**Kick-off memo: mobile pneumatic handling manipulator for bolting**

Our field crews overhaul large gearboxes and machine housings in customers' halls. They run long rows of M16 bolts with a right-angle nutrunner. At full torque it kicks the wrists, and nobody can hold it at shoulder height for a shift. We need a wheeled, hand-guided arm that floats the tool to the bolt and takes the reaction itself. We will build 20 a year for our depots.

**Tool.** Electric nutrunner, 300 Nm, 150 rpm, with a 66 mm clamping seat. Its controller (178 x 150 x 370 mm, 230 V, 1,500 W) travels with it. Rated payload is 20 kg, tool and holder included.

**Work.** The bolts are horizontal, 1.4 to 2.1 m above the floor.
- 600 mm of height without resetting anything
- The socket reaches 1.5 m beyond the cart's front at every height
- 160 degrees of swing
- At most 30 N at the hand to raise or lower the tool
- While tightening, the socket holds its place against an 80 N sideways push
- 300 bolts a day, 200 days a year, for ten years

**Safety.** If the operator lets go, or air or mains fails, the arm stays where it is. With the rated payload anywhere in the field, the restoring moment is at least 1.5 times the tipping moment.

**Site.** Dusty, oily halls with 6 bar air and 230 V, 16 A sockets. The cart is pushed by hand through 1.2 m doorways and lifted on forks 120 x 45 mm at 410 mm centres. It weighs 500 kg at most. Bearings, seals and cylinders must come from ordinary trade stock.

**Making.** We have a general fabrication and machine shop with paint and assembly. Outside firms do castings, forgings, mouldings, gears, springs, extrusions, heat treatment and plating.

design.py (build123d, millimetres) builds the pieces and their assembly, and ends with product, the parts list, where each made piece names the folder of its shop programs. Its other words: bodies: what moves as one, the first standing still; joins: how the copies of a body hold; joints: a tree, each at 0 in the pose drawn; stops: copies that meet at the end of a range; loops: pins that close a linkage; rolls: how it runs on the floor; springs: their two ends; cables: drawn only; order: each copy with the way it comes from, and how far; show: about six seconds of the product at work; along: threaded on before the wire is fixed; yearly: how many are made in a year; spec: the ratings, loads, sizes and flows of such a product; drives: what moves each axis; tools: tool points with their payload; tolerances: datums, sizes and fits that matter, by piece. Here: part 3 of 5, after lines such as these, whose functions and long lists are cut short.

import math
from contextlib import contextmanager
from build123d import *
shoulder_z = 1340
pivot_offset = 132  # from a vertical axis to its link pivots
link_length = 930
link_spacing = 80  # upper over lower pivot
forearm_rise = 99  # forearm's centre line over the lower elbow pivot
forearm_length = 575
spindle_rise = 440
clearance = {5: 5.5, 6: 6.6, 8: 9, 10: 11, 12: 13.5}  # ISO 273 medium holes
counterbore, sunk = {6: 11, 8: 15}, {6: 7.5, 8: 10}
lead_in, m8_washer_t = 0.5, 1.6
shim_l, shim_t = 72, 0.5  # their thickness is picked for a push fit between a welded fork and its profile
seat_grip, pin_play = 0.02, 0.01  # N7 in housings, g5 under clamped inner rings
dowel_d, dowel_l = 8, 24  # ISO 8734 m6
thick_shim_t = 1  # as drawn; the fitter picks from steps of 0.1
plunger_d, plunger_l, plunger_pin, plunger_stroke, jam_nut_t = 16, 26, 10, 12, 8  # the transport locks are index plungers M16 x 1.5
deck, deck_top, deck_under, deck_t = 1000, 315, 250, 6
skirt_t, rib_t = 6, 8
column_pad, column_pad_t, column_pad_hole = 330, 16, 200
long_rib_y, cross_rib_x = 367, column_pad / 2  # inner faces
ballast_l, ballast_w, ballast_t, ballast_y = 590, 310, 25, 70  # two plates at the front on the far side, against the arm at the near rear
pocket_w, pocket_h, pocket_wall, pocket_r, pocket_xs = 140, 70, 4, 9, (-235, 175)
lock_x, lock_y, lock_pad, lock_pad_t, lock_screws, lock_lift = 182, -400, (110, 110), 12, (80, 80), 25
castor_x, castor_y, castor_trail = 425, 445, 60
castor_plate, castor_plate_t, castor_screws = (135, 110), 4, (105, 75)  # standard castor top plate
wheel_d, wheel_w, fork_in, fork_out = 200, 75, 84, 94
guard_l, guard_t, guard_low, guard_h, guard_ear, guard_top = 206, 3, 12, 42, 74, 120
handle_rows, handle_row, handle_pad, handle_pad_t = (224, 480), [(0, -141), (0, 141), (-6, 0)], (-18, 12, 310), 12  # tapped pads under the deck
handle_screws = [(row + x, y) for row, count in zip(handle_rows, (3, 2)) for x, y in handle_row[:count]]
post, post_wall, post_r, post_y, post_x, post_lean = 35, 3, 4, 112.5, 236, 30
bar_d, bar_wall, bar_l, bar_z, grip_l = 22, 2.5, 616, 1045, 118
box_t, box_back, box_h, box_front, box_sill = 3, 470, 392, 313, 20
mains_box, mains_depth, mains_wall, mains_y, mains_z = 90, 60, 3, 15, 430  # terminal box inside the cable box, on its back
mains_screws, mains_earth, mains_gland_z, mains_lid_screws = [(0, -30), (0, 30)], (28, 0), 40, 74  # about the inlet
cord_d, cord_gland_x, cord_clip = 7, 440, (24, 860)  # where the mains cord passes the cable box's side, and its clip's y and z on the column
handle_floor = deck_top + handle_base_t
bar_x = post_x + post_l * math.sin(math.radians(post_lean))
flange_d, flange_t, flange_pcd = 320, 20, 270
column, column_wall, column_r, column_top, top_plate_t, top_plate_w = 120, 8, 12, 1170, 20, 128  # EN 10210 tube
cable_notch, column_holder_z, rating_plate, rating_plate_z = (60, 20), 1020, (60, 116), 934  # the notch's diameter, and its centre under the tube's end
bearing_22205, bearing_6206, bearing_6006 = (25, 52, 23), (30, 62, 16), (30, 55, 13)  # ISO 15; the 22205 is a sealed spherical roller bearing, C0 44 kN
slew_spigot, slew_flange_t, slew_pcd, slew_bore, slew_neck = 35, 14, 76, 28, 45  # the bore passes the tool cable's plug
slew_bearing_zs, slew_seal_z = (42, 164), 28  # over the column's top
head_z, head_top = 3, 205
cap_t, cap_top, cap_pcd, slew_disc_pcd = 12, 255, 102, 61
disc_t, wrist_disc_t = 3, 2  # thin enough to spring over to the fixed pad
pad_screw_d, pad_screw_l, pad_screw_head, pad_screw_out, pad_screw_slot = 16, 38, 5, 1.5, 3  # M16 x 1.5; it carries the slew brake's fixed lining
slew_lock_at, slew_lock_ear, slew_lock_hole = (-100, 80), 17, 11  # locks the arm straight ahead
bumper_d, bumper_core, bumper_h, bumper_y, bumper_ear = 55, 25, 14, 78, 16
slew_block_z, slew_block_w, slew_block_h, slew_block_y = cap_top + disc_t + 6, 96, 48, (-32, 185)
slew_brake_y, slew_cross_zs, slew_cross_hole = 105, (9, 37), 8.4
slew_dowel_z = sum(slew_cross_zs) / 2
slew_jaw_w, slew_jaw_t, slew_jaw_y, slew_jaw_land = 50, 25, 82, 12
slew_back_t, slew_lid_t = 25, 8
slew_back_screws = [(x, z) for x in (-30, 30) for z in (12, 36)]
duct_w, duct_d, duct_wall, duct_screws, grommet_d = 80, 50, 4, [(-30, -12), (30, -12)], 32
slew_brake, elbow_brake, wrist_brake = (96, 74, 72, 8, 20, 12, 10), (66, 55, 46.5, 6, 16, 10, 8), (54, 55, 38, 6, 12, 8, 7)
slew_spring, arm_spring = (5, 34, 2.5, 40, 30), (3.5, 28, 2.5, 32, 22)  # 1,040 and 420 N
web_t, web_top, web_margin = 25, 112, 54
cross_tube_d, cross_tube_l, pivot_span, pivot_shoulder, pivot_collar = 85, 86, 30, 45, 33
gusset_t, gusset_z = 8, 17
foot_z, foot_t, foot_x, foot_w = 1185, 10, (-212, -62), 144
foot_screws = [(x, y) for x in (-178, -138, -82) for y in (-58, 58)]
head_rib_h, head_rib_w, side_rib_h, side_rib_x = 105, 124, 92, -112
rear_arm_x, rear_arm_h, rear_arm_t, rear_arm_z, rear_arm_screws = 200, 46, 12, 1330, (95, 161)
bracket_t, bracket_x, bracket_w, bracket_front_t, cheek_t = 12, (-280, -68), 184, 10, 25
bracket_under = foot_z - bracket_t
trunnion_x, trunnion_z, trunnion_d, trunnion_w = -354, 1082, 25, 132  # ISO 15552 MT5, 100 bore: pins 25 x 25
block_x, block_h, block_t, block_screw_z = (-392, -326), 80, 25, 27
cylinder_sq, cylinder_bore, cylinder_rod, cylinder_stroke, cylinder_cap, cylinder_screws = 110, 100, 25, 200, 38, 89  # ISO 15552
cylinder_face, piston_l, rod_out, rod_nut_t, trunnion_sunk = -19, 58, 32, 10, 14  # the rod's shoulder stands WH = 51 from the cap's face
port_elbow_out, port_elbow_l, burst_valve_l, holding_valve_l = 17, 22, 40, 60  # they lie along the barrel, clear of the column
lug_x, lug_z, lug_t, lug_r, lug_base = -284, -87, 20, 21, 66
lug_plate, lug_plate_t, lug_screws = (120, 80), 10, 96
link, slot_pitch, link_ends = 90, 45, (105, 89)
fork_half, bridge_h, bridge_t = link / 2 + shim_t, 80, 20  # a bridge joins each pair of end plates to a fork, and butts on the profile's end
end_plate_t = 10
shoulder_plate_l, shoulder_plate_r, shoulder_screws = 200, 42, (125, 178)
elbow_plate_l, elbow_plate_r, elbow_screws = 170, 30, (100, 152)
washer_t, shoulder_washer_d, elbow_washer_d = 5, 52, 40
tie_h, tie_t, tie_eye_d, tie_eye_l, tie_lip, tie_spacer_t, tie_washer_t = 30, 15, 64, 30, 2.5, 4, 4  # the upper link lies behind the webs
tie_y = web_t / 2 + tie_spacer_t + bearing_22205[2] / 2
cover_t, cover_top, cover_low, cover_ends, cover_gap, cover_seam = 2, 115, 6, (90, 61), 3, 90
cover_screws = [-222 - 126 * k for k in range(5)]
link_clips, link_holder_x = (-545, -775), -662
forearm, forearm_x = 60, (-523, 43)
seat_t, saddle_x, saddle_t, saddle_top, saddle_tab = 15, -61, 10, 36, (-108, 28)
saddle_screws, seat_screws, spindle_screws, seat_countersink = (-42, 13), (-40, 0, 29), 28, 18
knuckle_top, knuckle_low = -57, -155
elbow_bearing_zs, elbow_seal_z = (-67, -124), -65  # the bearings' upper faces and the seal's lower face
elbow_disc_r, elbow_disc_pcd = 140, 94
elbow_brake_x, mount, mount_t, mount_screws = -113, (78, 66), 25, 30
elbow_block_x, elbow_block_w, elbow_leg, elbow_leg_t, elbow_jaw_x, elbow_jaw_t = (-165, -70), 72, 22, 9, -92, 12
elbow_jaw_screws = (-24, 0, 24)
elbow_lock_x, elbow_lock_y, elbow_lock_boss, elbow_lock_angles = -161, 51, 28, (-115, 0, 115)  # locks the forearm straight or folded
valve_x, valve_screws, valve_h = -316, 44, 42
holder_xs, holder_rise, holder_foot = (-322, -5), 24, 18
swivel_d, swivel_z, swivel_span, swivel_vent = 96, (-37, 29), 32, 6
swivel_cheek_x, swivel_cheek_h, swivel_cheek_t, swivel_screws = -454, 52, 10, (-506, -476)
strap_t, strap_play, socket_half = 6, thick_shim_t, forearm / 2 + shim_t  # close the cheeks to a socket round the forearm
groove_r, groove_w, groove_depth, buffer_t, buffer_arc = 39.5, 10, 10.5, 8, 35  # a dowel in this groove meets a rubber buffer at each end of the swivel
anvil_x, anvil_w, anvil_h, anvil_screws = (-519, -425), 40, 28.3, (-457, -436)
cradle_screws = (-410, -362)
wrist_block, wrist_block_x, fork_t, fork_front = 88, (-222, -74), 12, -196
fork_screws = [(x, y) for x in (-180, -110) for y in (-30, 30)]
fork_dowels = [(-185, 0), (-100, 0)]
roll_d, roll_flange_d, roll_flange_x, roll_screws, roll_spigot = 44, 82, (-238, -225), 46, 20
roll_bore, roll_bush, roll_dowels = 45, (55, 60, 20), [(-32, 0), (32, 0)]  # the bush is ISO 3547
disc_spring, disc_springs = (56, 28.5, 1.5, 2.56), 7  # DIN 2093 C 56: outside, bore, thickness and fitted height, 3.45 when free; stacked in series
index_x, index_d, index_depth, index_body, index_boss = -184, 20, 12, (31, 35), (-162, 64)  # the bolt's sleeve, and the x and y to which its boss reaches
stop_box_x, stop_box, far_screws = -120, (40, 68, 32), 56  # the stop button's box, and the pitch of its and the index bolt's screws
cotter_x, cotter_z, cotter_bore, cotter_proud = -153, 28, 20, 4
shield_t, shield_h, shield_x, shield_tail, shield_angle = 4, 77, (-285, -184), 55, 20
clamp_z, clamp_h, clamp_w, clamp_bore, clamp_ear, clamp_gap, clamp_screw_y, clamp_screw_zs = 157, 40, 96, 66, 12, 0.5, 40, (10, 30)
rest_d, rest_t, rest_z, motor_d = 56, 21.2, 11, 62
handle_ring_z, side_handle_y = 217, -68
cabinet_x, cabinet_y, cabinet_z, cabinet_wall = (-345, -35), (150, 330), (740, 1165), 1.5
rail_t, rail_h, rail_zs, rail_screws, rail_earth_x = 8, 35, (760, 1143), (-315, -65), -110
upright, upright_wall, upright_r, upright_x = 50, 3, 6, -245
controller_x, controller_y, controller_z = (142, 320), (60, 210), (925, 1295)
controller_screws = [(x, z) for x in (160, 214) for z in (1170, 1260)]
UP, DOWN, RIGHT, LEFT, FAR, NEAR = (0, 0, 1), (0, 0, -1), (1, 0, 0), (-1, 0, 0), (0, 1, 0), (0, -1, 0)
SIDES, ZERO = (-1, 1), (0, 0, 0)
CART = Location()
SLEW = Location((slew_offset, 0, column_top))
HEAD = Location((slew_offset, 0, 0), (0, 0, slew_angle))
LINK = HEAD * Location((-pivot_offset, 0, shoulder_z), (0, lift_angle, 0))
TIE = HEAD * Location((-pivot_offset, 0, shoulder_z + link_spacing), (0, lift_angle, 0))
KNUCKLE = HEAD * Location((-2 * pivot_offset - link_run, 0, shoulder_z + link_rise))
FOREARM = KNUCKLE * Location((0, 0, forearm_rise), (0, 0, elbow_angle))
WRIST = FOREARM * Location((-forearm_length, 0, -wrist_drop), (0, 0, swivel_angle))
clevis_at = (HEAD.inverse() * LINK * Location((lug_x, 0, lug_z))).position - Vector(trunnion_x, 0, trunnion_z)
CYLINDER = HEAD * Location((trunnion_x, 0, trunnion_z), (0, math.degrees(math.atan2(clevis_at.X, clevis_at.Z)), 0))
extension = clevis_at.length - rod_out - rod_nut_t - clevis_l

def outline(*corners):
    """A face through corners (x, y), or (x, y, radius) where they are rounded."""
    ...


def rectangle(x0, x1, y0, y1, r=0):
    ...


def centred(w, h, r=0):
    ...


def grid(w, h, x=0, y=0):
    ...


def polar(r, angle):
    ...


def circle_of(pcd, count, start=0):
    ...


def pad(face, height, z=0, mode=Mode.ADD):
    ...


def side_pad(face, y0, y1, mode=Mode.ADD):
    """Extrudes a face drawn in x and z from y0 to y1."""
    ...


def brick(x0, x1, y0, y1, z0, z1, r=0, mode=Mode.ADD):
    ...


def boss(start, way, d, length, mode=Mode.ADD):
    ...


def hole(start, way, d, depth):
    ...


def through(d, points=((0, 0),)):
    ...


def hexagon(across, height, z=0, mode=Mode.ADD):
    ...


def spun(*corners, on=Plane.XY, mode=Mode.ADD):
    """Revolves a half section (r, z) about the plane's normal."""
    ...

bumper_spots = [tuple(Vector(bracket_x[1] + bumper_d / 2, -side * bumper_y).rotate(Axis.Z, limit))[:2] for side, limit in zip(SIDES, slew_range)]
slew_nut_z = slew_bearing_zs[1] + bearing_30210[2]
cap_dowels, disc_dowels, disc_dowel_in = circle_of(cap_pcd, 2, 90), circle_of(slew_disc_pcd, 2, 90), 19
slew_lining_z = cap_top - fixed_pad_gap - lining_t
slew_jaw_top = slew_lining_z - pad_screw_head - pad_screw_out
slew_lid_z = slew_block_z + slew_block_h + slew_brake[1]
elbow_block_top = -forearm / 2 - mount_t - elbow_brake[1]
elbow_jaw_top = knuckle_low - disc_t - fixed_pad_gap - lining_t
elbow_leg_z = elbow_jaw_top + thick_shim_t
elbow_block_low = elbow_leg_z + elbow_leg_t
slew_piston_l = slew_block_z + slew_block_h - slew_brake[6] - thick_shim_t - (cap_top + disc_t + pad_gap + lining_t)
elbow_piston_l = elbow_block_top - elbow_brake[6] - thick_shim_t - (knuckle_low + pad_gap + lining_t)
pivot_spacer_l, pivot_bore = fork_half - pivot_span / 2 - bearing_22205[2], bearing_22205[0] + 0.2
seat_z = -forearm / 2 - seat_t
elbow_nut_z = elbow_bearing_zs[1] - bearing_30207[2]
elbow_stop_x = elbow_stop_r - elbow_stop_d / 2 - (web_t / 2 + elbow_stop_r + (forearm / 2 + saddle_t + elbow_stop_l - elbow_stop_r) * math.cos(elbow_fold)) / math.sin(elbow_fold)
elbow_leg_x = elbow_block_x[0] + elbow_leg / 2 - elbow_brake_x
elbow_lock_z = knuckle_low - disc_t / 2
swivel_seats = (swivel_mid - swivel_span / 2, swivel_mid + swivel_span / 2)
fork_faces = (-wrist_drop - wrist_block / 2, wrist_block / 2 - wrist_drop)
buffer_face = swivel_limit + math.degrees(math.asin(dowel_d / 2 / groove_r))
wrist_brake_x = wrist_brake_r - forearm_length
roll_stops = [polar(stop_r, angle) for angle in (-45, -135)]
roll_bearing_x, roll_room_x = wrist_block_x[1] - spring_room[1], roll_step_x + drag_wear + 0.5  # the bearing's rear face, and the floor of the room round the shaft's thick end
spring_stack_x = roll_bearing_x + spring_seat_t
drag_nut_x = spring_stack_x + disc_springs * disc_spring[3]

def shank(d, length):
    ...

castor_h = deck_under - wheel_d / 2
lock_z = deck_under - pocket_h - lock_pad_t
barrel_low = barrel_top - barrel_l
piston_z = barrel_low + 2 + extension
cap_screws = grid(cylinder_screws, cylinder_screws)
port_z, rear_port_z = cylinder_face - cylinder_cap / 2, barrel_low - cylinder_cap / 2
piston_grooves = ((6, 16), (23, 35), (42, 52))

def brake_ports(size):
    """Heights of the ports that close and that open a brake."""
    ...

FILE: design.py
def make_controller():
    (x0, x1), (y0, y1), (z0, z1) = controller_x, controller_y, controller_z
    with BuildPart() as part:
        side_pad(rectangle(x0, x1, z0, z1, 8), y0, y1)
        side_pad(rectangle(x0 + 20, x1 - 20, z0 + 78, z1 - 26, 3), y0, y0 + 4, Mode.SUBTRACT)
        side_pad(rectangle(x0 + 18, x0 + 96, z0 + 14, z0 + 56, 3), y0, y0 + 3, Mode.SUBTRACT)
        for k in range(6):
            brick(x1 - 3, x1, y0 + 30, y1 - 20, z0 + 60 + 45 * k, z0 + 68 + 45 * k, mode=Mode.SUBTRACT)
        for x, z in controller_screws:
            hole((x, y1, z), NEAR, 6, 12)
        for x, y, d in controller_sockets:
            boss((x, y, z0), DOWN, d, 14)
    return part.part


controller_sockets = ((166, 186, 23), (156, 84, 18), (190, 110, 18))  # tool (M23, whose plug is 26 across), mains and 24 V signals


def make_display():
    (x0, x1), y0, (z0, z1) = controller_x, controller_y[0], controller_z
    with BuildPart() as part:
        side_pad(rectangle(x0 + 20, x1 - 20, z0 + 78, z1 - 26, 3), y0 + 1.5, y0 + 4)
    return part.part


def make_stop_button():
    with BuildPart() as part:
        spun((0, 0), (11, 0), (11, 12), (17, 12), (17, 22, 6), (0, 22))
    return part.part


def make_stop_box():
    w, h, deep = stop_box
    with BuildPart() as part:
        pad(centred(w, h, 4), 4)
        pad(centred(w, w, 4), deep)
        through(clearance[5], [(0, side * far_screws / 2) for side in SIDES])
    return part.part


def make_main_switch():
    with BuildPart() as part:
        boss((0, 0, 0), UP, 26, 6)
        brick(-4, 4, -13, 13, 6, 16, 2)
    return part.part


def make_star_knob():
    with BuildPart() as part:
        spun(*shank(8, 25), (4, 0), (9, 0), (9, 8), (17, 12), (17, 24, 5), (0, 24))
        with PolarLocations(20, 6):
            Cylinder(5, 60, mode=Mode.SUBTRACT)
    return part.part


# ================================================================ wrist fittings and nutrunner
def make_clamp_lever():
    with BuildPart() as part:
        spun(*shank(8, 63), (4, 0), (7, 0), (7, 6), (10, 6), (10, 30, 4), (0, 30))
        side_pad(outline((4, 14), (74, 32, 3), (72, 41, 3), (4, 27)), -7, 7)
    return part.part


index_in, index_stroke, index_sensor = index_boss[1] - roll_bush[0] / 2 + index_depth, index_depth + 1, (*polar(1, 45), 0)


def make_index_body():  # its sensor looks at the bolt's collar
    with BuildPart() as part:
        boss(ZERO, DOWN, index_body[0] + seat_grip, index_body[1])
        pad(centred(36, far_screws + 12, 4), 4)
        boss(ZERO, UP, 36, 20)
        boss((0, 0, 12), index_sensor, 10, 34)
        through(clearance[5], [(0, side * far_screws / 2) for side in SIDES])
        through(index_d)
        hole(ZERO, UP, 26, index_stroke + 3)
    return part.part


def make_index_pin():
    r = index_d / 2 - 0.02
    with BuildPart() as part:
        spun((0, -index_in), (r - 1, -index_in), (r, 1 - index_in), (r, 0), (12.9, 0), (12.9, 3), (r, 3), (r, 20), (12, 20), (12, 30), (20, 34), (20, 44, 4), (0, 44))
    return part.part


nose = Plane((0, 0, spindle_rise), x_dir=UP, z_dir=LEFT)
tool_ring_z, tool_end_z, square_z, socket_pin_z = (-174, -134), -300, 234, 244


def make_nutrunner():
    """Motor, planetary stages and transducer in the tube; bevel gears in the head, and a last stage in the nose."""
    r, neck = motor_d / 2, clamp_bore / 2
    with BuildPart() as part:
        spun((0, tool_end_z), (22, tool_end_z), (22, tool_ring_z[0]), (18, tool_ring_z[0]), (18, tool_ring_z[1]), (24, tool_ring_z[1]), (r, -100, 40), (r, -20), (r + 1, -20), (r + 1, -16), (r, -16),
             (r, 76), (r + 1, 76), (r + 1, 80), (r, 80), (35.5, 130), (35.5, clamp_z), (neck, clamp_z), (neck, 260), (34.5, 262), (34.5, 300, 10), (26.5, 322, 20), (27, spindle_rise), (0, spindle_rise))
        spun((0, -28), (20, -28, 8), (35, -10, 20), (39, 24), (39, 136), (34, 140), (34, 212), (35, 212), (35, 224, 3), (24, 232), (0, 232), on=nose)
        brick(-52, -20, -20, 20, spindle_rise - 108, spindle_rise - 30, 5)
        spun((0, -31), (14, -31), (16, -29), (16, -26), (0, -26), on=nose)  # cover of the bevel gear
        for radius, z, axis in ((r, -60, Plane.XY), (34.5, 284, Plane.XY), (39, 60, nose)):  # seams between the housings
            spun((radius - 0.8, z), (radius + 1, z - 1.8), (radius + 1, z + 1.8), on=axis, mode=Mode.SUBTRACT)
        hole((-232, 0, spindle_rise), RIGHT, 25.05, 60)
        hole((-176, 0, spindle_rise), RIGHT, 34, 6)
        boss((-26, -8, 22), (-1, -0.2, -0.6), 10, 38)  # reversing lever
    return part.part


def make_tool_spindle():
    """3/4 inch square drive, ISO 1174."""
    with BuildPart() as part:
        spun((0, 170.2), (16.9, 170.2), (16.9, 175.8), (12.5, 175.8), (12.5, square_z), (0, square_z))
        pad(centred(19, 19, 1.5), 20, square_z)
        hole((0, -10, socket_pin_z), FAR, 4.1, 20)
    return part.part


def make_socket():
    with BuildPart() as part:
        spun((0, square_z), (15, square_z), (17, square_z + 3), (17, square_z + 46, 2), (0, square_z + 46))
        pad(centred(19.1, 19.1, 1), 22, square_z, Mode.SUBTRACT)
        hexagon(24, 18, square_z + 28, Mode.SUBTRACT)
        hole((0, -17, socket_pin_z), FAR, 4, 34)
    return part.part


def make_reaction_plate():
    with BuildPart() as part:
        extrude(Plane.YZ.offset(-68) * outline((-42, spindle_rise + 12), (-42, spindle_rise - 30), (-22, spindle_rise - 106, 5), (22, spindle_rise - 106, 5), (42, spindle_rise - 30), (42, spindle_rise + 12)), 16, RIGHT)
        hole((-68, 0, spindle_rise), RIGHT, 78, 16)
    return part.part


def make_tool_plug():
    with BuildPart() as part:
        spun((0, 0), (23, 0), (23, -12), (27, -14), (26, -90, 6), (15, -104), (0, -104))
    return part.part


def make_side_handle():
    """Start handle on a ring clamp and a toothed swivel; the ring stands on z = 0."""
    rise = handle_ring_z - clamp_z - clamp_h
    with BuildPart() as part:
        boss((0, 0, 0), UP, clamp_bore + 12, 2 * rise)
        boss((0, 0, rise), NEAR, 36, 56)
        spun((0, 54), (36, 54), (37, 68), (30, 84, 14), (0, 88), on=Plane((0, 0, rise), z_dir=NEAR))
        boss((0, -84, rise), NEAR, 16, 7)  # the swivel's screw
        hole((0, -91, rise), FAR, 8, 4)
        spun((0, 0), (19, 0), (19, 322), (21, 324), (21, 340, 2), (14, 340), (14, 345), (0, 345), on=Plane((0, side_handle_y, rise), z_dir=RIGHT))
        through(clamp_bore)
    return part.part


# ================================================================ where the copies stand, and the order in which they go in
places, bodies, joins, springs, open_groups = {}, {"cart": []}, [], [], [[]]


def toward(frame, way):
    return tuple((frame * Location(way)).position - frame.position)


def point(frame, *xyz):
    return tuple((frame * Location(xyz)).position)


def at(x=0, y=0, z=0, way=UP, x_way=None):
    """A place whose z runs along way."""
    return Location(Plane((x, y, z), x_dir=x_way or (FAR if abs(way[0]) > 0.9 else RIGHT), z_dir=way))


def upright_at(x, y, z):
    """For a plate drawn in x and z, whose far face lies at y."""
    return at(x, y, z, NEAR)


def place(piece, body, frame, *spots):
    first = len(places.setdefault(piece, [])) + 1
    places[piece] += [frame * spot for spot in spots or [Location()]]
    copies = [f"{piece}-{k}" for k in range(first, len(places[piece]) + 1)]
    bodies.setdefault(body, []).extend(copies)
    return copies


def put(copies, frame, way, travel, aside=None):
    """aside: a second move, for what has something over it."""
    moves = {"path": [toward(frame, tuple(travel * Vector(way))), toward(frame, aside)]} if aside else {"from": toward(frame, way), "travel": travel}
    open_groups[-1].append({"put": copies, **moves})


def join(copies, kind, *others):
    joins.extend([copy, other, kind] for copy in copies for other in others)


def fit(piece, body, frame, spots, way, travel, aside=None, **held):
    """Places copies, puts them in from one side, and lists what they are joined to, such as weld=[...]."""
    copies = place(piece, body, frame, *(spots if isinstance(spots, list) else [spots]))
    put(copies, frame, way, travel, aside)
    for kind, others in held.items():
        join(copies, kind, *others)
    return copies


def fit_unit(parts, frame, spot, way, travel):
    """The parts (piece, body) or (piece, body, place on the unit) of one bought unit."""
    copies = [place(piece, body, frame, spot * (own[0] if own else Location()))[0] for piece, body, *own in parts]
    put(copies, frame, way, travel)
    return copies


@contextmanager
def group(name, frame, way, travel):
    open_groups.append([])
    yield
    steps = open_groups.pop()
    open_groups[-1].append({"group": name, "steps": steps})
    put(["@" + name], frame, way, travel)


def screws(kind, body, frame, points, way, aside=None):
    """kind ends in the length; way is where the heads point."""
    return fit(kind, body, frame, [at(*p, way) for p in points], way, int(kind.rpartition("x")[2]) + 5, aside)


def slot_nuts(d, body, frame, points, way, end, travel):
    """Slides nuts into a profile that lies along x."""
    across = FAR if way[2] else UP
    return fit(f"Slot nut M{d}", body, frame, [at(*p, way, across) for p in points], end, travel)


def bearing(name, inner, outer, frame, spot, way, travel, housing):
    """The outer ring is pressed into its housing; the inner one is clamped."""
    rings = fit_unit([(f"Bearing {name} inner ring", inner), (f"Bearing {name} outer ring", outer)], frame, spot, way, travel)
    join(rings[1:], "press", housing)


def copies(piece, shape):
    return [spot * shape for spot in places[piece]]


# The saddle and the cradle are open channels, welded on a gauge 0.3 over their profile, that their screws draw shut; they are drawn so
# The link's forks and the swivel's socket are too stiff for that: they are welded 1 over their profile, the socket both in width and in height, and shimmed.
# Steel is MAG-welded and aluminium TIG-welded. Screws are class 10.9, and on the head and the arm they get threadlocker.
# The screws on the ends of pins are tightened to 12 Nm only, which their washers bear.

# ---------------------------------------------------------------- cart
deck_lower = deck_top - deck_t
plate = fit("Deck plate", "cart", CART, at(z=deck_lower), UP, 20)
fit("Handle pad", "cart", CART, [at(x, 0, deck_lower - handle_pad_t) for x in handle_rows], DOWN, 20, weld=plate)
under_column = fit("Column pad", "cart", CART, at(z=deck_lower - column_pad_t), DOWN, 30, weld=plate)
cross_ribs = {side: fit("Cross rib", "cart", CART, at(side * cross_rib_x, 0, deck_under, (side, 0, 0), (0, side, 0)), DOWN, 70, weld=plate + under_column) for side in SIDES}
long_ribs = {side: fit("Long rib", "cart", CART, at(0, side * long_rib_y, deck_under, (0, side, 0), (-side, 0, 0)), DOWN, 70, weld=plate) for side in SIDES}
end_skirts = {side: fit("End skirt", "cart", CART, at(side * (deck / 2 - skirt_t), 0, deck_under, (side, 0, 0), (0, side, 0)), DOWN, 70, weld=plate) for side in SIDES}
side_skirts = {side: fit("Side skirt", "cart", CART, at(0, side * (deck / 2 - skirt_t), deck_under, (0, side, 0), (-side, 0, 0)), DOWN, 70, weld=plate) for side in SIDES}
for i in SIDES:
    for j in SIDES:
        fit("Castor pad", "cart", CART, at(i * castor_x, j * castor_y, deck_under, UP, (j, 0, 0)), DOWN, 30, weld=long_ribs[j] + side_skirts[j] + end_skirts[i])
above = plate
for layer in (1, 2):
    above = fit("Ballast", "cart", CART, at(skirt_t + (ballast_w - deck) / 2, ballast_y, deck_lower - layer * ballast_t), DOWN, 70, weld=above + end_skirts[-1])
fit("Inlet tab", "cart", CART, at(z=deck_under + 4), RIGHT, 20, weld=end_skirts[1])
pockets = fit("Fork pocket", "cart", CART, [at(x, deck / 2, deck_under - pocket_h / 2, NEAR) for x in pocket_xs], DOWN, 30, weld=side_skirts[-1] + side_skirts[1] + long_ribs[-1] + long_ribs[1])
fit("Lock pad", "cart", CART, at(lock_x, lock_y, lock_z), DOWN, 20, weld=pockets[1:])
for pocket, side in zip(pockets, SIDES):
    join([pocket], "weld", *cross_ribs[side])

axles = {}
for end, i in (("front", -1), ("rear", 1)):
    for hand, j in (("near", -1), ("far", 1)):
        castor, wheel, top = f"{hand} castor" if i > 0 else "cart", f"{hand} {end} wheel", at(i * castor_x, j * castor_y, deck_under)
        fit_unit([("Swivel castor plate", "cart"), ("Swivel castor fork", castor)] if i > 0 else [("Fixed castor fork", "cart")], CART, top, DOWN, 40)
        for side in SIDES:
            screws("Screw M10x16", "cart", top, [(x, y, -castor_plate_t) for x, y in grid(*castor_screws) if y * side > 0], DOWN, (0, side * 50, 0))
        axle = top * at(-castor_trail * (i > 0), 0, -castor_h)
        axles[wheel] = castor, point(axle, 0, 0, 0), fit_unit([("Wheel tread", wheel), ("Wheel centre", wheel), ("Wheel sleeve", castor)], axle, at(way=FAR), DOWN, 140)[0]
        with group(f"{wheel} guard", CART, DOWN, 130):
            first = fit("Foot guard", castor, axle, at(0, fork_out / 2 + guard_t, 0, NEAR), FAR, 20)
            fit("Foot guard", castor, axle, at(0, -fork_out / 2 - guard_t, 0, FAR, LEFT), NEAR, 100, weld=first)
        fit("Axle bolt", castor, axle, at(0, -fork_out / 2 - guard_t, 0, NEAR), NEAR, 125)
        fit("Lock nut M12", castor, axle, at(0, fork_out / 2 + guard_t, 0, FAR), FAR, 25)
LOCK = at(lock_x, lock_y, lock_z)
floor_lock = fit_unit([("Floor lock body", "cart"), ("Floor lock foot", "lock foot")], CART, LOCK, DOWN, 30)
screws("Screw M8x16", "cart", LOCK, [(x, y, -5) for x, y in grid(*lock_screws)], DOWN)

with group("push handle", CART, UP, 30):
    base = fit("Handle base", "cart", CART, at(z=deck_top), UP, 20)
    leaning = [Location((post_x, side * post_y, handle_floor), (0, post_lean, 0)) for side in SIDES]
    posts = fit("Handle post", "cart", CART, leaning, UP, 30, weld=base)
    bar = fit("Handle bar", "cart", CART, at(bar_x, bar_l / 2, bar_z, NEAR), toward(leaning[0], UP), 30, weld=posts)
    fit("Cable box", "cart", CART, at(box_back, 0, handle_floor, LEFT, NEAR), RIGHT, 230, weld=base + posts)
    fit("Box lip", "cart", CART, Location((post_x - 2, 0, handle_floor), (0, post_lean, 0)) * at(0, 0, 0, LEFT, NEAR), UP, 70, weld=base + posts)
screws("Button screw M8x25", "cart", CART, [(x, y, handle_floor) for x, y in handle_screws], UP)
CORD_GLAND = at(cord_gland_x, box_t - post_y - post / 2, mains_z, FAR)
fit("Gland", "cart", CORD_GLAND, at(), UP, 60, (0, -box_h, 0))
fit("Gland nut", "cart", CORD_GLAND, at(z=-box_t, way=DOWN), DOWN, 12)
# The mains inlet's terminals and the cart's earth screw lie in a closed box. The earth screw's seat is masked, and so are those of the handle's five screws, which bond it to the deck
MAINS = at(box_back - box_t, mains_y, mains_z, LEFT)
with group("mains box", CART, LEFT, 15):
    fit("Mains box", "cart", MAINS, at(), UP, 10)
    fit("Gland", "cart", MAINS, at(-mains_box / 2, 0, mains_gland_z, LEFT), LEFT, 15)
    fit("Gland nut", "cart", MAINS, at(mains_wall - mains_box / 2, 0, mains_gland_z, RIGHT), RIGHT, 15, (0, 0, 50))
screws("Button screw M6x16", "cart", MAINS, [(x, y, -box_t) for x, y in (*mains_screws, mains_earth)], DOWN)
fit("Mains inlet", "cart", MAINS, at(z=-box_t, way=DOWN), DOWN, 25)
fit("Gland nut", "cart", MAINS, at(z=mains_wall), UP, 65)
CART_EARTH = MAINS * at(*mains_earth, mains_wall, UP, FAR)
fit("Earth lug", "cart", CART_EARTH, at(), UP, 65)
fit("Nut M6", "cart", MAINS, [*[at(x, y, mains_wall) for x, y in mains_screws], at(*mains_earth, mains_wall + 1)], UP, 65)
fit("Mains lid", "cart", MAINS, at(), UP, 10)
screws("Button screw M5x10", "cart", MAINS, [(x, y, mains_depth) for x, y in grid(mains_lid_screws, mains_lid_screws)], UP)
for side in SIDES:
    fit("Grip", "cart", CART, at(bar_x, side * (bar_l / 2 + 4 - grip_l), bar_z, (0, side, 0)), (0, side, 0), grip_l, press=bar)

with group("column", CART, UP, 30):
    flange = fit("Column flange", "cart", CART, at(z=deck_top), UP, 20)
    tube = fit("Column", "cart", CART, at(z=deck_top + flange_t), UP, 20, weld=flange)
    # The overhung spindle loads the tube's rear corners, so this seam is welded through all round: TIG root, MAG fill and a 4 mm fillet over it.
    # From the cable's notch round both rear corners its toes and ends are ground smooth, and it is crack-tested before painting
    top_plate = fit("Column top", "cart", SLEW, at(z=-top_plate_t), UP, 20, weld=tube)
    fit("Cable bush", "cart", SLEW, at(z=-top_plate_t), UP, 25, press=top_plate)
    fit("Cable holder", "cart", CART, at(column / 2, 0, column_holder_z, RIGHT, UP), RIGHT, 10)
    screws("Button screw M6x10", "cart", CART, [(column / 2 + 4, 0, column_holder_z - holder_foot)], RIGHT)
    CORD_CLIP = at(column / 2, *cord_clip, RIGHT, DOWN)
    fit("Cord clip", "cart", CORD_CLIP, at(), UP, 10)
    screws("Button screw M6x10", "cart", CORD_CLIP, [(0, 0, 4)], UP)
    SLEW_LOCK = SLEW * at(*slew_lock_at, -top_plate_t - jam_nut_t, DOWN)
    with group("slew lock", SLEW_LOCK, UP, 25):
        slew_lock = fit_unit([("Lock plunger", "cart"), ("Lock pin", "slew lock pin")], SLEW_LOCK, at(), UP, 10)
        fit("Jam nut", "cart", SLEW_LOCK, at(way=DOWN), DOWN, 30)
    fit("Rating plate", "cart", CART, at(0, -column / 2, rating_plate_z, NEAR), NEAR, 10, glue=tube)
for bolts, side in ((circle_of(flange_pcd, 6)[:3], 1), (circle_of(flange_pcd, 6)[3:], -1)):
    fit("Washer M12", "cart", CART, [at(x, y, deck_top + flange_t) for x, y in bolts], UP, 30, (0, side * flange_d, 0))
    screws("Screw M12x45", "cart", CART, [(x, y, deck_top + flange_t + 2.5) for x, y in bolts], UP, (0, side * flange_d, 0))

# ---------------------------------------------------------------- slew joint
slew_spindle = fit("Slew spindle", "cart", SLEW, at(), UP, 20)
screws("Screw M8x30", "cart", SLEW, [(x, y, slew_flange_t) for x, y in circle_of(slew_pcd, 6, 30)], UP)
bumpers = [fit_unit([("Bumper core", "cart"), ("Bumper tyre", "cart")], SLEW, at(*spot), UP, 10)[1] for spot in bumper_spots]
screws("Screw M12x30", "cart", SLEW, [(*spot, bumper_h) for spot in bumper_spots], UP)
HUB = HEAD * at(z=column_top)
SHOULDER = HEAD * at(-pivot_offset, 0, shoulder_z)
ELBOW = KNUCKLE * at(pivot_offset)
ELBOW_AXIS = KNUCKLE * at(z=forearm_rise)

def pivots(body, frame, housing, web, outward):
    """Welds the cross tube and its gussets to a web."""
    tube = fit("Cross tube", body, frame, at(way=FAR), NEAR, cross_tube_l, weld=web)
    for side in SIDES:
        flipped = side * outward < 0
        fit("Pivot gusset", body, frame, at(-outward * pivot_offset, 0, gusset_z + gusset_t * flipped, DOWN if flipped else UP, (outward, 0, 0)), UP, 30, weld=housing + web + tube)
    return tube[0]


def pivot_bearings(body, frame, tube, web):
    """The lower pivot's pin turns with the link in two roller bearings; the upper one's is pressed through the web."""
    fit("Pivot sleeve", "link", frame, at(0, -pivot_span / 2, 0, FAR), NEAR, 80)
    for side in SIDES:
        way = (0, side, 0)
        bearing("22205", "link", body, frame, at(0, side * pivot_span / 2, 0, way), way, 40, tube)
        fit("Pivot spacer", "link", frame, at(0, side * (fork_half - pivot_spacer_l), 0, way), way, 20)
    fit("Tie pin", body, frame, at(0, web_t / 2, link_spacing, FAR), NEAR, 55, press=[web])


with group("head", HEAD, UP, 320):
    housing = fit("Head housing", "head", HUB, at(), UP, 20)
    web = fit("Head web", "head", SHOULDER, upright_at(0, web_t / 2, 0), LEFT, 20, weld=housing)
    foot = fit("Head foot", "head", HEAD, at(z=foot_z), DOWN, 20, weld=web)
    head_tube = pivots("head", SHOULDER, housing, web, -1)
    fit("Front rib", "head", HEAD, at(-pivot_offset - web_margin, 0, foot_z + foot_t, LEFT, NEAR), LEFT, 30, weld=web + foot)
    for side in SIDES:
        fit("Side rib", "head", HEAD, at(side_rib_x + gusset_t * (side < 0), 0, foot_z + foot_t, (side, 0, 0), (0, side, 0)), (0, side, 0), 70, weld=web + foot)
    fit("Rear arm", "head", HEAD, upright_at(0, rear_arm_t / 2, rear_arm_z), RIGHT, 20, weld=housing)
    fit("Cap dowel", "head", HUB, [at(x, y, head_top + cap_t, DOWN) for x, y in cap_dowels], UP, 20, press=housing)
    bearing("30210", "cart", "head", HUB, at(z=slew_bearing_zs[0]), DOWN, 70, housing[0])
    fit("Slew seal", "head", HUB, at(z=slew_seal_z), DOWN, 40, press=housing)
    pivot_bearings("head", SHOULDER, head_tube, web[0])
bearing("30210", "cart", "head", HUB, at(z=slew_nut_z, way=DOWN), UP, 160, housing[0])
fit("Slotted nut M50", "cart", SLEW, at(z=slew_nut_z), UP, 130)
with group("slew cap", HUB, UP, 120):
    slew_cap = fit("Slew cap", "head", HUB, at(), UP, 10)
    fit("Dowel", "head", HUB, [at(x, y, cap_top - disc_dowel_in) for x, y in disc_dowels], UP, 25, press=slew_cap)
screws("Button screw M6x20", "head", HUB, [(x, y, head_top + cap_t) for x, y in circle_of(cap_pcd, 4, 45)], UP)

# ---------------------------------------------------------------- cylinder bracket and cylinder
with group("cylinder bracket", HEAD, LEFT, 260):
    top = bracket_top = fit("Bracket top", "head", HEAD, at(z=bracket_under), UP, 10)
    cheeks = fit("Bracket cheek", "head", HEAD, [upright_at(trunnion_x, y, trunnion_z) for y in (cheek_t - bracket_w / 2, bracket_w / 2)], DOWN, 20, weld=top)
    fit("Bracket front", "head", HEAD, at(bracket_x[0], 0, trunnion_z + block_h / 2, RIGHT), LEFT, 60, weld=top + cheeks)
    mast = fit("Cabinet upright", "head", HEAD, at(upright_x, bracket_w / 2 + upright / 2, cabinet_z[0] - 10), FAR, 20, weld=cheeks[1:])
    fit("Cabinet rail", "head", HEAD, [upright_at(0, cabinet_y[0], z) for z in rail_zs], FAR, 20, weld=mast)
    HEAD_EARTH = HEAD * at(rail_earth_x, cabinet_y[0] - rail_t, rail_zs[0], NEAR, DOWN)
    fit("Earth lug", "head", HEAD_EARTH, at(), UP, 60)
    screws("Button screw M6x8", "head", HEAD_EARTH, [(0, 0, 1)], UP)
for side in SIDES:
    screws("Screw M8x20", "head", HEAD, [(x, y, foot_z + foot_t) for x, y in foot_screws if y * side > 0], UP, (0, side * foot_w, 0))

block_y = bracket_w / 2 - block_t / 2
with group("lift cylinder", HEAD, LEFT, 150):
    rings = [("Piston seal", "rod", at(z=piston_z + piston_grooves[0][0])), ("Guide band", "rod", at(z=piston_z + piston_grooves[1][0])), ("Piston seal", "rod", at(z=piston_z + piston_grooves[2][0]))]
    lift_cylinder = fit_unit([("Cylinder barrel", "barrel"), ("Piston rod", "rod"), ("Cylinder front cap", "barrel"), ("Cylinder rear cap", "barrel"), ("Rod seal", "barrel", at(z=18)), *rings], CYLINDER, at(), UP, 10)
    screws("Screw M10x80", "barrel", CYLINDER, [(x, y, -cylinder_face - trunnion_sunk) for x, y in cap_screws], UP)
    screws("Screw M10x50", "barrel", CYLINDER, [(x, y, barrel_low - cylinder_cap + 8) for x, y in cap_screws], DOWN)
    fit("Silencer", "barrel", CYLINDER, at(-cylinder_sq / 2, 0, port_z, LEFT), LEFT, 20)
    VALVES = CYLINDER * at(cylinder_sq / 2 + port_elbow_out, 0, rear_port_z + port_elbow_l + burst_valve_l)
    with group("port valves", CYLINDER, RIGHT, 20):
        fit("Port elbow", "barrel", CYLINDER, at(cylinder_sq / 2, 0, rear_port_z, RIGHT, UP), RIGHT, 20)
        fit("Burst valve", "barrel", VALVES, at(z=-burst_valve_l), UP, 20)
        fit("Holding valve", "barrel", VALVES, at(), UP, 20)
    fit("Rod nut", "rod", CYLINDER, at(z=rod_out + extension), UP, 45)
    fit("Clevis", "rod", CYLINDER, at(z=clevis_at.length), UP, 40)
    for side in SIDES:
        with group(f"trunnion block {(side + 3) // 2}", HEAD, (0, side, 0), 40):
            block = fit("Trunnion block", "head", HEAD, upright_at(trunnion_x, side * block_y, trunnion_z), UP, 10)
            fit("Trunnion bush", "head", HEAD, at(trunnion_x, side * (block_y - block_t / 2), trunnion_z, (0, side, 0)), (0, -side, 0), 30, press=block)
# The blocks find their height on the pins, within their screws' clearance, and are tightened once the clevis is pinned
screws("Screw M10x80", "head", HEAD, [(block_x[0], i * (bracket_w - cheek_t) / 2, trunnion_z + j * block_screw_z) for i in SIDES for j in SIDES], LEFT)

# ---------------------------------------------------------------- lift links and knuckle
plate_xs = [-x for x in shoulder_screws] + [x - link_length for x in elbow_screws[::-1]]
lug_xs = [lug_x + side * lug_screws / 2 for side in SIDES]
with group("lower link", LINK, UP, 120):
    fit("Link profile", "link", LINK, at(-link_ends[0], 0, 0, LEFT), UP, 10)
    for side in SIDES:
        way = (0, side, 0)
        slot_nuts(6, "link", LINK, [(x, side * link / 2, slot_pitch / 2) for x in cover_screws], way, LEFT, link_length)
        if side > 0:
            slot_nuts(6, "link", LINK, [(link_holder_x, link / 2, -slot_pitch / 2)], way, LEFT, 220)
        slot_nuts(8, "link", LINK, [(x, side * link / 2, j * slot_pitch / 2) for x in plate_xs[:2] for j in SIDES], way, RIGHT, 100)
        slot_nuts(8, "link", LINK, [(x, side * link / 2, j * slot_pitch / 2) for x in plate_xs[2:] for j in SIDES], way, LEFT, 100)
    slot_nuts(8, "link", LINK, [(x, j * slot_pitch / 2, -link / 2) for x in lug_xs for j in SIDES], DOWN, RIGHT, 240)
    slot_nuts(6, "link", LINK, [(x, -slot_pitch / 2, -link / 2) for x in link_clips], DOWN, LEFT, 340)
    with group("lug", LINK, DOWN, 20):
        lug_foot = fit("Lug plate", "link", LINK, at(lug_x, 0, -link / 2 - lug_plate_t), UP, 10)
        lug = fit("Lug", "link", LINK, at(lug_x, -lug_t / 2, lug_z, FAR, UP), DOWN, 10, weld=lug_foot)
        fit("Lug bush", "link", LINK, at(lug_x, -lug_t / 2, lug_z, FAR), NEAR, 25, press=lug)
    screws("Button screw M8x20", "link", LINK, [(x, j * slot_pitch / 2, -link / 2 - lug_plate_t) for x in lug_xs for j in SIDES], DOWN)
    fit("Tube clip", "link", LINK, [at(x, -slot_pitch / 2, -link / 2, DOWN) for x in link_clips], DOWN, 10)
    screws("Button screw M6x12", "link", LINK, [(x, -slot_pitch / 2, -link / 2 - 4) for x in link_clips], DOWN)
    fit("Cable holder", "link", LINK, at(link_holder_x, link / 2, 18 - slot_pitch / 2, FAR, UP), FAR, 10)
    screws("Button screw M6x12", "link", LINK, [(link_holder_x, link / 2 + 4, -slot_pitch / 2)], FAR)
    for end, x, inward, profile_end, held in (("Shoulder", 0, LEFT, link_ends[0], plate_xs[:2]), ("Elbow", -link_length, RIGHT, link_ends[1], plate_xs[2:])):
        with group(f"{end.lower()} fork", LINK, (-inward[0], 0, 0), 110):
            bridge = fit("Fork bridge", "link", LINK, at(x + inward[0] * (profile_end - bridge_t), 0, 0, inward), UP, 10)
            for side in SIDES:
                fit(f"{end} plate", "link", LINK, at(x, side * fork_half, 0, (0, side, 0), inward), (0, side, 0), 20, weld=bridge)
        fit("Fork shim", "link", LINK, [upright_at(sum(held) / 2, y, 0) for y in (-link / 2, fork_half)], UP, link)
    for side in SIDES:
        screws("Button screw M8x20", "link", LINK, [(x, side * (fork_half + end_plate_t), j * slot_pitch / 2) for x in plate_xs for j in SIDES], (0, side, 0))

with group("knuckle", LINK, LEFT, 120):
    knuckle = fit("Knuckle housing", "knuckle", ELBOW_AXIS, at(), UP, 20)
    knuckle_web = fit("Knuckle web", "knuckle", ELBOW, upright_at(0, web_t / 2, 0), RIGHT, 20, weld=knuckle)
    pivot_bearings("knuckle", ELBOW, pivots("knuckle", ELBOW, knuckle, knuckle_web, 1), knuckle_web[0])
fit("Pivot pin", "link", LINK, [at(x, way=FAR) for x in (0, -link_length)], NEAR, 115)
for side in SIDES:
    way, face = (0, side, 0), side * (fork_half + end_plate_t)
    fit("Shoulder washer", "link", LINK, at(0, face, 0, way), way, 10)
    fit("Elbow washer", "link", LINK, at(-link_length, face, 0, way), way, 10)
    screws("Button screw M10x20", "link", LINK, [(x, face + side * washer_t, 0) for x in (0, -link_length)], way)
fit("Clevis pin", "rod", LINK, at(lug_x, 0, lug_z, FAR), NEAR, 50)
fit("Circlip", "rod", LINK, at(lug_x, 20.15, lug_z, FAR), FAR, 10, snap=["Clevis pin-1"])

tie_ends = (("head", 0), ("knuckle", -link_length))
tie_faces = (web_t / 2 + tie_spacer_t, web_t / 2 + tie_spacer_t + bearing_22205[2])
for body, x in tie_ends:
    fit("Tie spacer", body, TIE, at(x, web_t / 2, 0, FAR), FAR, 30)
with group("upper link", TIE, FAR, 60):
    tie_bar = fit("Tie bar", "tie", TIE, at(0, tie_y - tie_t / 2, 0, FAR, LEFT), UP, 10)
    tie_eyes = fit("Tie eye", "tie", TIE, [at(x, tie_faces[0] - tie_lip, 0, FAR) for _, x in tie_ends], FAR, 30, weld=tie_bar)
    for (body, x), tie_eye in zip(tie_ends, tie_eyes):
        bearing("22205", body, "tie", TIE, at(x, tie_faces[0], 0, FAR), FAR, 30, tie_eye)
        fit("Tie circlip", "tie", TIE, at(x, tie_faces[1] + 0.1, 0, FAR), FAR, 10, snap=[tie_eye])
for body, x in tie_ends:
    fit("Tie washer", body, TIE, at(x, tie_faces[1], 0, FAR), FAR, 10)
    screws("Button screw M10x20", body, TIE, [(x, tie_faces[1] + tie_washer_t, 0)], FAR)
with group("link cover", LINK, UP, 120):
    cover = fit("Link cover", "link", LINK, at(0, 0, cover_top, DOWN, NEAR), UP, 10)
    fit("Link cover back", "link", LINK, upright_at(0, link / 2 + cover_t, 0), FAR, 10, weld=cover)
for side in SIDES:
    screws("Button screw M6x12", "link", LINK, [(x, side * (link / 2 + cover_t), slot_pitch / 2) for x in cover_screws], (0, side, 0))


# ---------------------------------------------------------------- slew brake
fit("Slew disc", "head", HUB, at(z=cap_top), UP, 70)
screws("Button screw M6x12", "head", HUB, [(x, y, cap_top + disc_t) for x, y in circle_of(slew_disc_pcd, 6)], UP)


def brake_cylinder(name, size, body, frame, spot, way, piston_l):
    """A compact cylinder with its spring, shim, piston and lining, built aside and put in as one."""
    pad_body, own, out = f"{name.lower()} pad", frame * spot, size[6]
    spring, (*_, fitted) = ("Slew brake spring", slew_spring) if size is slew_brake else ("Arm brake spring", arm_spring)
    with group(f"{name.lower()} brake cylinder", frame, way, 70):
        unit = fit_unit([(f"{name} brake cylinder", body), (f"{name} brake rod", pad_body)], own, at(), UP, 10)
        fit("Push-in fitting", body, own, [at(size[0] / 2, 0, z, RIGHT) for z in brake_ports(size)], RIGHT, 10)
        springs.append({"copy": fit(spring, body, own, at(), UP, 20)[0], "from": [body, point(own, 0, 0, 0)], "to": [pad_body, point(own, 0, 0, fitted)]})
        with group(f"{name.lower()} brake piston", own, UP, 40):
            piston = fit(f"{name} brake piston", pad_body, own, at(z=out + thick_shim_t), UP, 10)
            fit(f"{name} piston shim", pad_body, own, at(z=out), DOWN, 15)
            fit("Brake lining", pad_body, own, at(z=out + thick_shim_t + piston_l), UP, 10, glue=piston)
    return unit


block_top = slew_block_z + slew_block_h
fit("Slew brake block", "cart", SLEW, at(z=slew_block_z), UP, 60)
for side in SIDES:
    fit("Cross dowel", "cart", SLEW, at(side * (slew_bore / 2 + 0.5), 0, slew_block_z + slew_dowel_z, (side, 0, 0)), (side, 0, 0), 40, press=slew_spindle)
    fit("Washer M8", "cart", SLEW, [at(side * slew_block_w / 2, 0, slew_block_z + z, (side, 0, 0)) for z in slew_cross_zs], (side, 0, 0), 10)
    screws("Screw M8x35", "cart", SLEW, [(side * (slew_block_w / 2 + m8_washer_t), 0, slew_block_z + z) for z in slew_cross_zs], (side, 0, 0))
slew_cylinder = brake_cylinder("Slew", slew_brake, "cart", SLEW, at(0, slew_brake_y, block_top, DOWN, LEFT), UP, slew_piston_l)
fit("Cable duct", "cart", SLEW, at(z=block_top), UP, 20)
lid = fit("Slew brake lid", "cart", SLEW, at(z=slew_lid_z), UP, 20)
fit("Grommet", "cart", SLEW, at(z=slew_lid_z + slew_lid_t), UP, 15, press=lid)
screws("Screw M8x100", "cart", SLEW, [(x, y, slew_lid_z + slew_lid_t) for x, y in grid(slew_brake[2], slew_brake[2], 0, slew_brake_y)], UP)
screws("Screw M6x90", "cart", SLEW, [(x, y, slew_lid_z + slew_lid_t) for x, y in duct_screws], UP)
with group("slew brake jaw", SLEW, FAR, 120):
    back = fit("Slew brake back", "cart", SLEW, upright_at(0, slew_block_y[1] + slew_back_t, slew_block_z), FAR, 10)
    fit("Slew brake jaw", "cart", SLEW, at(z=slew_jaw_top - slew_jaw_t), NEAR, 20, weld=back)
    pad_screw = fit("Pad screw", "cart", SLEW, at(0, slew_brake_y, slew_lining_z - pad_screw_head), UP, 40)
    fit("Jam nut", "cart", SLEW, at(0, slew_brake_y, slew_jaw_top - slew_jaw_t, DOWN), DOWN, 15)
    fit("Brake lining", "cart", SLEW, at(0, slew_brake_y, slew_lining_z), UP, 10, glue=pad_screw)
screws("Screw M8x45", "cart", SLEW, [(x, slew_block_y[1] + slew_back_t, slew_block_z + z) for x, z in slew_back_screws], FAR)

# ---------------------------------------------------------------- elbow and forearm
bearing("30207", "forearm", "knuckle", ELBOW_AXIS, at(z=elbow_bearing_zs[0], way=DOWN), UP, 40, knuckle[0])
fit("Elbow seal", "knuckle", ELBOW_AXIS, at(z=elbow_seal_z + 7, way=DOWN), UP, 20, press=knuckle)
under = -forearm / 2
mount_xs = [elbow_brake_x + side * mount_screws / 2 for side in SIDES]
valve_xs = [valve_x + side * valve_screws / 2 for side in SIDES]
with group("forearm on its spindle", FOREARM, UP, 160):
    fit("Elbow spindle", "forearm", FOREARM, at(), UP, 110)
    fit("Saddle seat", "forearm", FOREARM, at(z=seat_z), UP, 10)
    screws("Countersunk screw M8x25", "forearm", FOREARM, [(x, y, -forearm / 2) for x, y in grid(spindle_screws, spindle_screws)], UP)
    with group("forearm", FOREARM, UP, 160):
        fit("Forearm profile", "forearm", FOREARM, at(forearm_x[0], 0, 0, RIGHT), UP, 10)
        for side in SIDES:
            slot_nuts(8, "forearm", FOREARM, [(x, side * forearm / 2, 0) for x in (*saddle_screws, *cradle_screws, *swivel_screws)], (0, side, 0), RIGHT, 580)
        slot_nuts(6, "forearm", FOREARM, [(x, 0, under) for x in valve_xs], DOWN, RIGHT, 400)
        slot_nuts(8, "forearm", FOREARM, [(x, 0, under) for x in mount_xs], DOWN, RIGHT, 200)
        slot_nuts(8, "forearm", FOREARM, [(x, 0, under) for x in anvil_screws], DOWN, LEFT, 120)
        slot_nuts(8, "forearm", FOREARM, [(x, 0, forearm / 2) for x in swivel_screws], UP, LEFT, 80)
        slot_nuts(6, "forearm", FOREARM, [(holder_xs[0] - holder_foot, 0, forearm / 2)], UP, RIGHT, 400)
        fit("Cable holder", "forearm", FOREARM, at(holder_xs[0], 0, forearm / 2), UP, 10)
        screws("Button screw M6x12", "forearm", FOREARM, [(holder_xs[0] - holder_foot, 0, forearm / 2 + 4)], UP)
        fit_unit([("Brake valve", "forearm"), ("Valve coil", "forearm")], FOREARM, at(valve_x, 0, under), DOWN, 10)
        screws("Screw M6x50", "forearm", FOREARM, [(x, 0, under - valve_h) for x in valve_xs], DOWN)
        fit("Brake mount", "forearm", FOREARM, at(elbow_brake_x, 0, under, DOWN), DOWN, 10)
        screws("Screw M8x25", "forearm", FOREARM, [(x, 0, under - mount_t + sunk[8]) for x in mount_xs], DOWN)
        elbow_cylinder = brake_cylinder("Elbow", elbow_brake, "forearm", FOREARM, at(elbow_brake_x, 0, elbow_block_top, DOWN, FAR), DOWN, elbow_piston_l)
        fit("Elbow brake block", "forearm", FOREARM, at(elbow_brake_x, 0, elbow_block_top, DOWN), DOWN, 50)
        screws("Screw M6x100", "forearm", FOREARM, [(x, y, elbow_block_low + sunk[6]) for x, y in grid(elbow_brake[2], elbow_brake[2], elbow_brake_x)], DOWN)
    with group("saddle", FOREARM, UP, 90):
        saddle_lid = fit("Saddle lid", "forearm", FOREARM, at(z=forearm / 2), UP, 10)
        for side in SIDES:
            fit("Saddle plate", "forearm", FOREARM, upright_at(0, side * forearm / 2 + saddle_t * (side > 0), 0), (0, side, 0), 15, weld=saddle_lid)
    elbow_stops = []
    for side in SIDES:
        way, face = (0, side, 0), side * (forearm / 2 + saddle_t)
        screws("Button screw M8x20", "forearm", FOREARM, [(x, face, 0) for x in saddle_screws] + [(x, face, seat_z + seat_t / 2) for x in seat_screws], way)
        elbow_stops += fit_unit([("Elbow stop", "forearm"), ("Elbow stop stud", "forearm")], FOREARM, at(elbow_stop_x, face, 0, way), way, 15)[:1]
    fit("Cable holder", "forearm", FOREARM, at(holder_xs[1], 0, saddle_top), UP, 10)
    screws("Button screw M6x10", "forearm", FOREARM, [(holder_xs[1] - holder_foot, 0, saddle_top + 4)], UP)
bearing("30207", "forearm", "knuckle", ELBOW_AXIS, at(z=elbow_nut_z), DOWN, 40, knuckle[0])
fit("Slotted nut M35", "forearm", FOREARM, at(z=elbow_nut_z, way=DOWN), DOWN, 25)
fit("Elbow disc", "knuckle", ELBOW_AXIS, at(z=knuckle_low - disc_t), DOWN, 20)
screws("Button screw M6x12", "knuckle", ELBOW_AXIS, [(x, y, knuckle_low - disc_t) for x, y in circle_of(elbow_disc_pcd, 6, 30)], DOWN)
ELBOW_LOCK = FOREARM * at(elbow_lock_x, elbow_lock_y, elbow_lock_z, LEFT)
with group("elbow brake leg", FOREARM, DOWN, 30):
    fit("Elbow brake leg", "forearm", FOREARM, at(elbow_brake_x + elbow_leg_x, 0, elbow_leg_z), DOWN, 10)
    elbow_lock = fit_unit([("Lock plunger", "forearm"), ("Lock pin", "elbow lock pin")], ELBOW_LOCK, at(), UP, 30)
fit("Elbow brake shim", "forearm", FOREARM, at(elbow_brake_x + elbow_leg_x, 0, elbow_jaw_top), DOWN, 20)
with group("elbow brake jaw", FOREARM, DOWN, 20):
    jaw = fit("Elbow brake jaw", "forearm", FOREARM, at(elbow_brake_x, 0, elbow_jaw_top - elbow_jaw_t), DOWN, 10)
    fit("Brake lining", "forearm", FOREARM, at(elbow_brake_x, 0, elbow_jaw_top), UP, 10, glue=jaw)
screws("Screw M6x35", "forearm", FOREARM, [(elbow_brake_x + elbow_leg_x, y, elbow_jaw_top - elbow_jaw_t) for y in elbow_jaw_screws], DOWN)

# ---------------------------------------------------------------- wrist
SWIVEL = FOREARM * at(-forearm_length)
with group("swivel housing", FOREARM, LEFT, 110):
    swivel = fit("Swivel housing", "forearm", SWIVEL, at(), UP, 10)
    swivel_cheeks = fit("Swivel cheek", "forearm", FOREARM, [upright_at(0, side * socket_half + swivel_cheek_t * (side > 0), 0) for side in SIDES], RIGHT, 20, weld=swivel)
    fit("Upper strap", "forearm", FOREARM, at(z=forearm / 2 + strap_play), UP, 20, weld=swivel_cheeks)
    fit("Lower strap", "forearm", FOREARM, at(z=under - strap_t), DOWN, 20, weld=swivel_cheeks)
    groove_floor = swivel_z[1] - groove_depth
    buffer_spots = [at(0, 0, groove_floor + buffer_t * (side < 0), (0, 0, side), (*polar(1, 180 + side * buffer_face), 0)) for side in SIDES]
    swivel_buffers = fit("Swivel buffer", "forearm", SWIVEL, buffer_spots, UP, 15, glue=swivel)
    fit("Swivel pin", "wrist", SWIVEL, at(), UP, 110)
    bearing("6206", "wrist", "forearm", SWIVEL, at(z=swivel_seats[0], way=DOWN), DOWN, 60, swivel[0])
    bearing("6206", "wrist", "forearm", SWIVEL, at(z=swivel_seats[1]), UP, 40, swivel[0])
fit("Socket shim", "forearm", FOREARM, [upright_at(forearm_x[0] + shim_l / 2, y, 0) for y in (-forearm / 2, socket_half)], RIGHT, 75)
for side in SIDES:
    screws("Button screw M8x20", "forearm", FOREARM, [(x, side * (socket_half + swivel_cheek_t), 0) for x in swivel_screws], (0, side, 0))
fit("Strap shim", "forearm", FOREARM, at(forearm_x[0] + shim_l / 2, 0, forearm / 2), RIGHT, 75)
screws("Button screw M8x16", "forearm", FOREARM, [(x, 0, forearm / 2 + strap_play + strap_t) for x in swivel_screws], UP)
anvil_z = under - strap_t - thick_shim_t
fit("Anvil shim", "forearm", FOREARM, at(z=anvil_z), DOWN, 10)
with group("brake anvil", FOREARM, DOWN, 10):
    anvil = fit("Brake anvil", "forearm", FOREARM, at(0, 0, anvil_z, DOWN), DOWN, 10)
    fit("Brake lining", "forearm", FOREARM, at(wrist_brake_x, 0, anvil_z - anvil_h, DOWN), DOWN, 10, glue=anvil)
screws("Screw M8x35", "forearm", FOREARM, [(x, 0, anvil_z - anvil_h + sunk[8]) for x in anvil_screws], DOWN)
half_block = wrist_block / 2
fit("Upper swivel spacer", "wrist", SWIVEL, at(z=swivel_seats[1] + bearing_6206[2]), UP, 20)
fit("Lower swivel spacer", "wrist", SWIVEL, at(z=fork_faces[0]), DOWN, 40)
ROLL = at(way=RIGHT)
with group("wrist block", WRIST, UP, 110):
    block = fit("Wrist block", "wrist", WRIST, at(), UP, 10)
    roll_pins = fit("Dowel", "wrist", WRIST, [at(wrist_block_x[0] - dowel_l / 2, y, z, RIGHT) for y, z in roll_stops], LEFT, 20, press=block)
    fit("Roll bush", "wrist", WRIST, at(wrist_block_x[0], 0, 0, RIGHT), LEFT, 25, press=block)
    with group("roll shaft", WRIST, LEFT, 170):
        (roll_shaft,) = fit("Roll shaft", "holder", WRIST, ROLL, LEFT, 10)
        fit("Drag ring", "holder", WRIST, at(roll_flange_x[1], 0, 0, RIGHT), RIGHT, 170, glue=[roll_shaft])
    bearing("6006", "holder", "wrist", WRIST, at(roll_bearing_x, 0, 0, LEFT), RIGHT, 45, block[0])
    # Disc springs pull the drag ring on the block's bare face. The nut sets them, with a hook spanner from the side, until their stack is 17.9 high, to hold 1.5 times the tool's 20.5 Nm out of balance:
    # 2,150 N and 31 Nm at a friction of 0.4, with 6.2 mm of travel, so that 0.1 of wear takes 1% off. The nut gives anything from no drag to 38 Nm.
    # The index bolt rests drawn out, so both hands roll the tool, by its head and its tail, while the arm stays braked: about 70 N each at most.
    fit("Spring seat", "holder", WRIST, at(roll_bearing_x, 0, 0, RIGHT), RIGHT, 40)
    for k in range(disc_springs):
        fit("Disc spring", "holder", WRIST, at(spring_stack_x + (k + 1 - k % 2) * disc_spring[3], 0, 0, RIGHT if k % 2 else LEFT), RIGHT, 35)
    fit("Slotted nut M28", "holder", WRIST, at(drag_nut_x, 0, 0, RIGHT), RIGHT, 15)
    fit("Cotter", "wrist", WRIST, at(cotter_x, -half_block - cotter_proud, cotter_z, FAR), NEAR, 50)
    fit("Clamp lever", "lever", WRIST, at(cotter_x, -half_block - cotter_proud, cotter_z, NEAR, (0.7, 0, -0.7)), NEAR, 70)
    INDEX = at(index_x, index_boss[1], 0, FAR)
    index = fit_unit([("Index plunger", "wrist"), ("Index pin", "index pin")], WRIST, INDEX, FAR, 55)
    join(index[:1], "press", *block)
    fit_unit([("Wrist stop box", "wrist"), ("Wrist stop button", "wrist", at(z=stop_box[2]))], WRIST, at(stop_box_x, half_block, 0, FAR), FAR, 10)
    screws("Button screw M5x16", "wrist", WRIST, [(x, y + 4, side * far_screws / 2) for x, y in ((stop_box_x, half_block), (index_x, index_boss[1])) for side in SIDES], FAR)
    upper_fork = fit("Upper fork plate", "wrist", WRIST, at(z=half_block), UP, 10)
    screws("Button screw M8x25", "wrist", WRIST, [(x, y, half_block + fork_t) for x, y in fork_screws], UP)
    fit("Dowel", "wrist", WRIST, [at(x, y, half_block + fork_t, DOWN) for x, y in fork_dowels], UP, 30, press=block)
    (swivel_dog,) = fit("Dowel", "wrist", WRIST, at(-groove_r, 0, half_block + fork_t, DOWN), UP, 30, press=upper_fork)
fit("Lower fork plate", "wrist", WRIST, at(z=-half_block - fork_t), DOWN, 20)
fit("Dowel", "wrist", WRIST, [at(x, y, -half_block - fork_t) for x, y in fork_dowels], DOWN, 30, press=block)
shield_z = -half_block - fork_t - shield_t
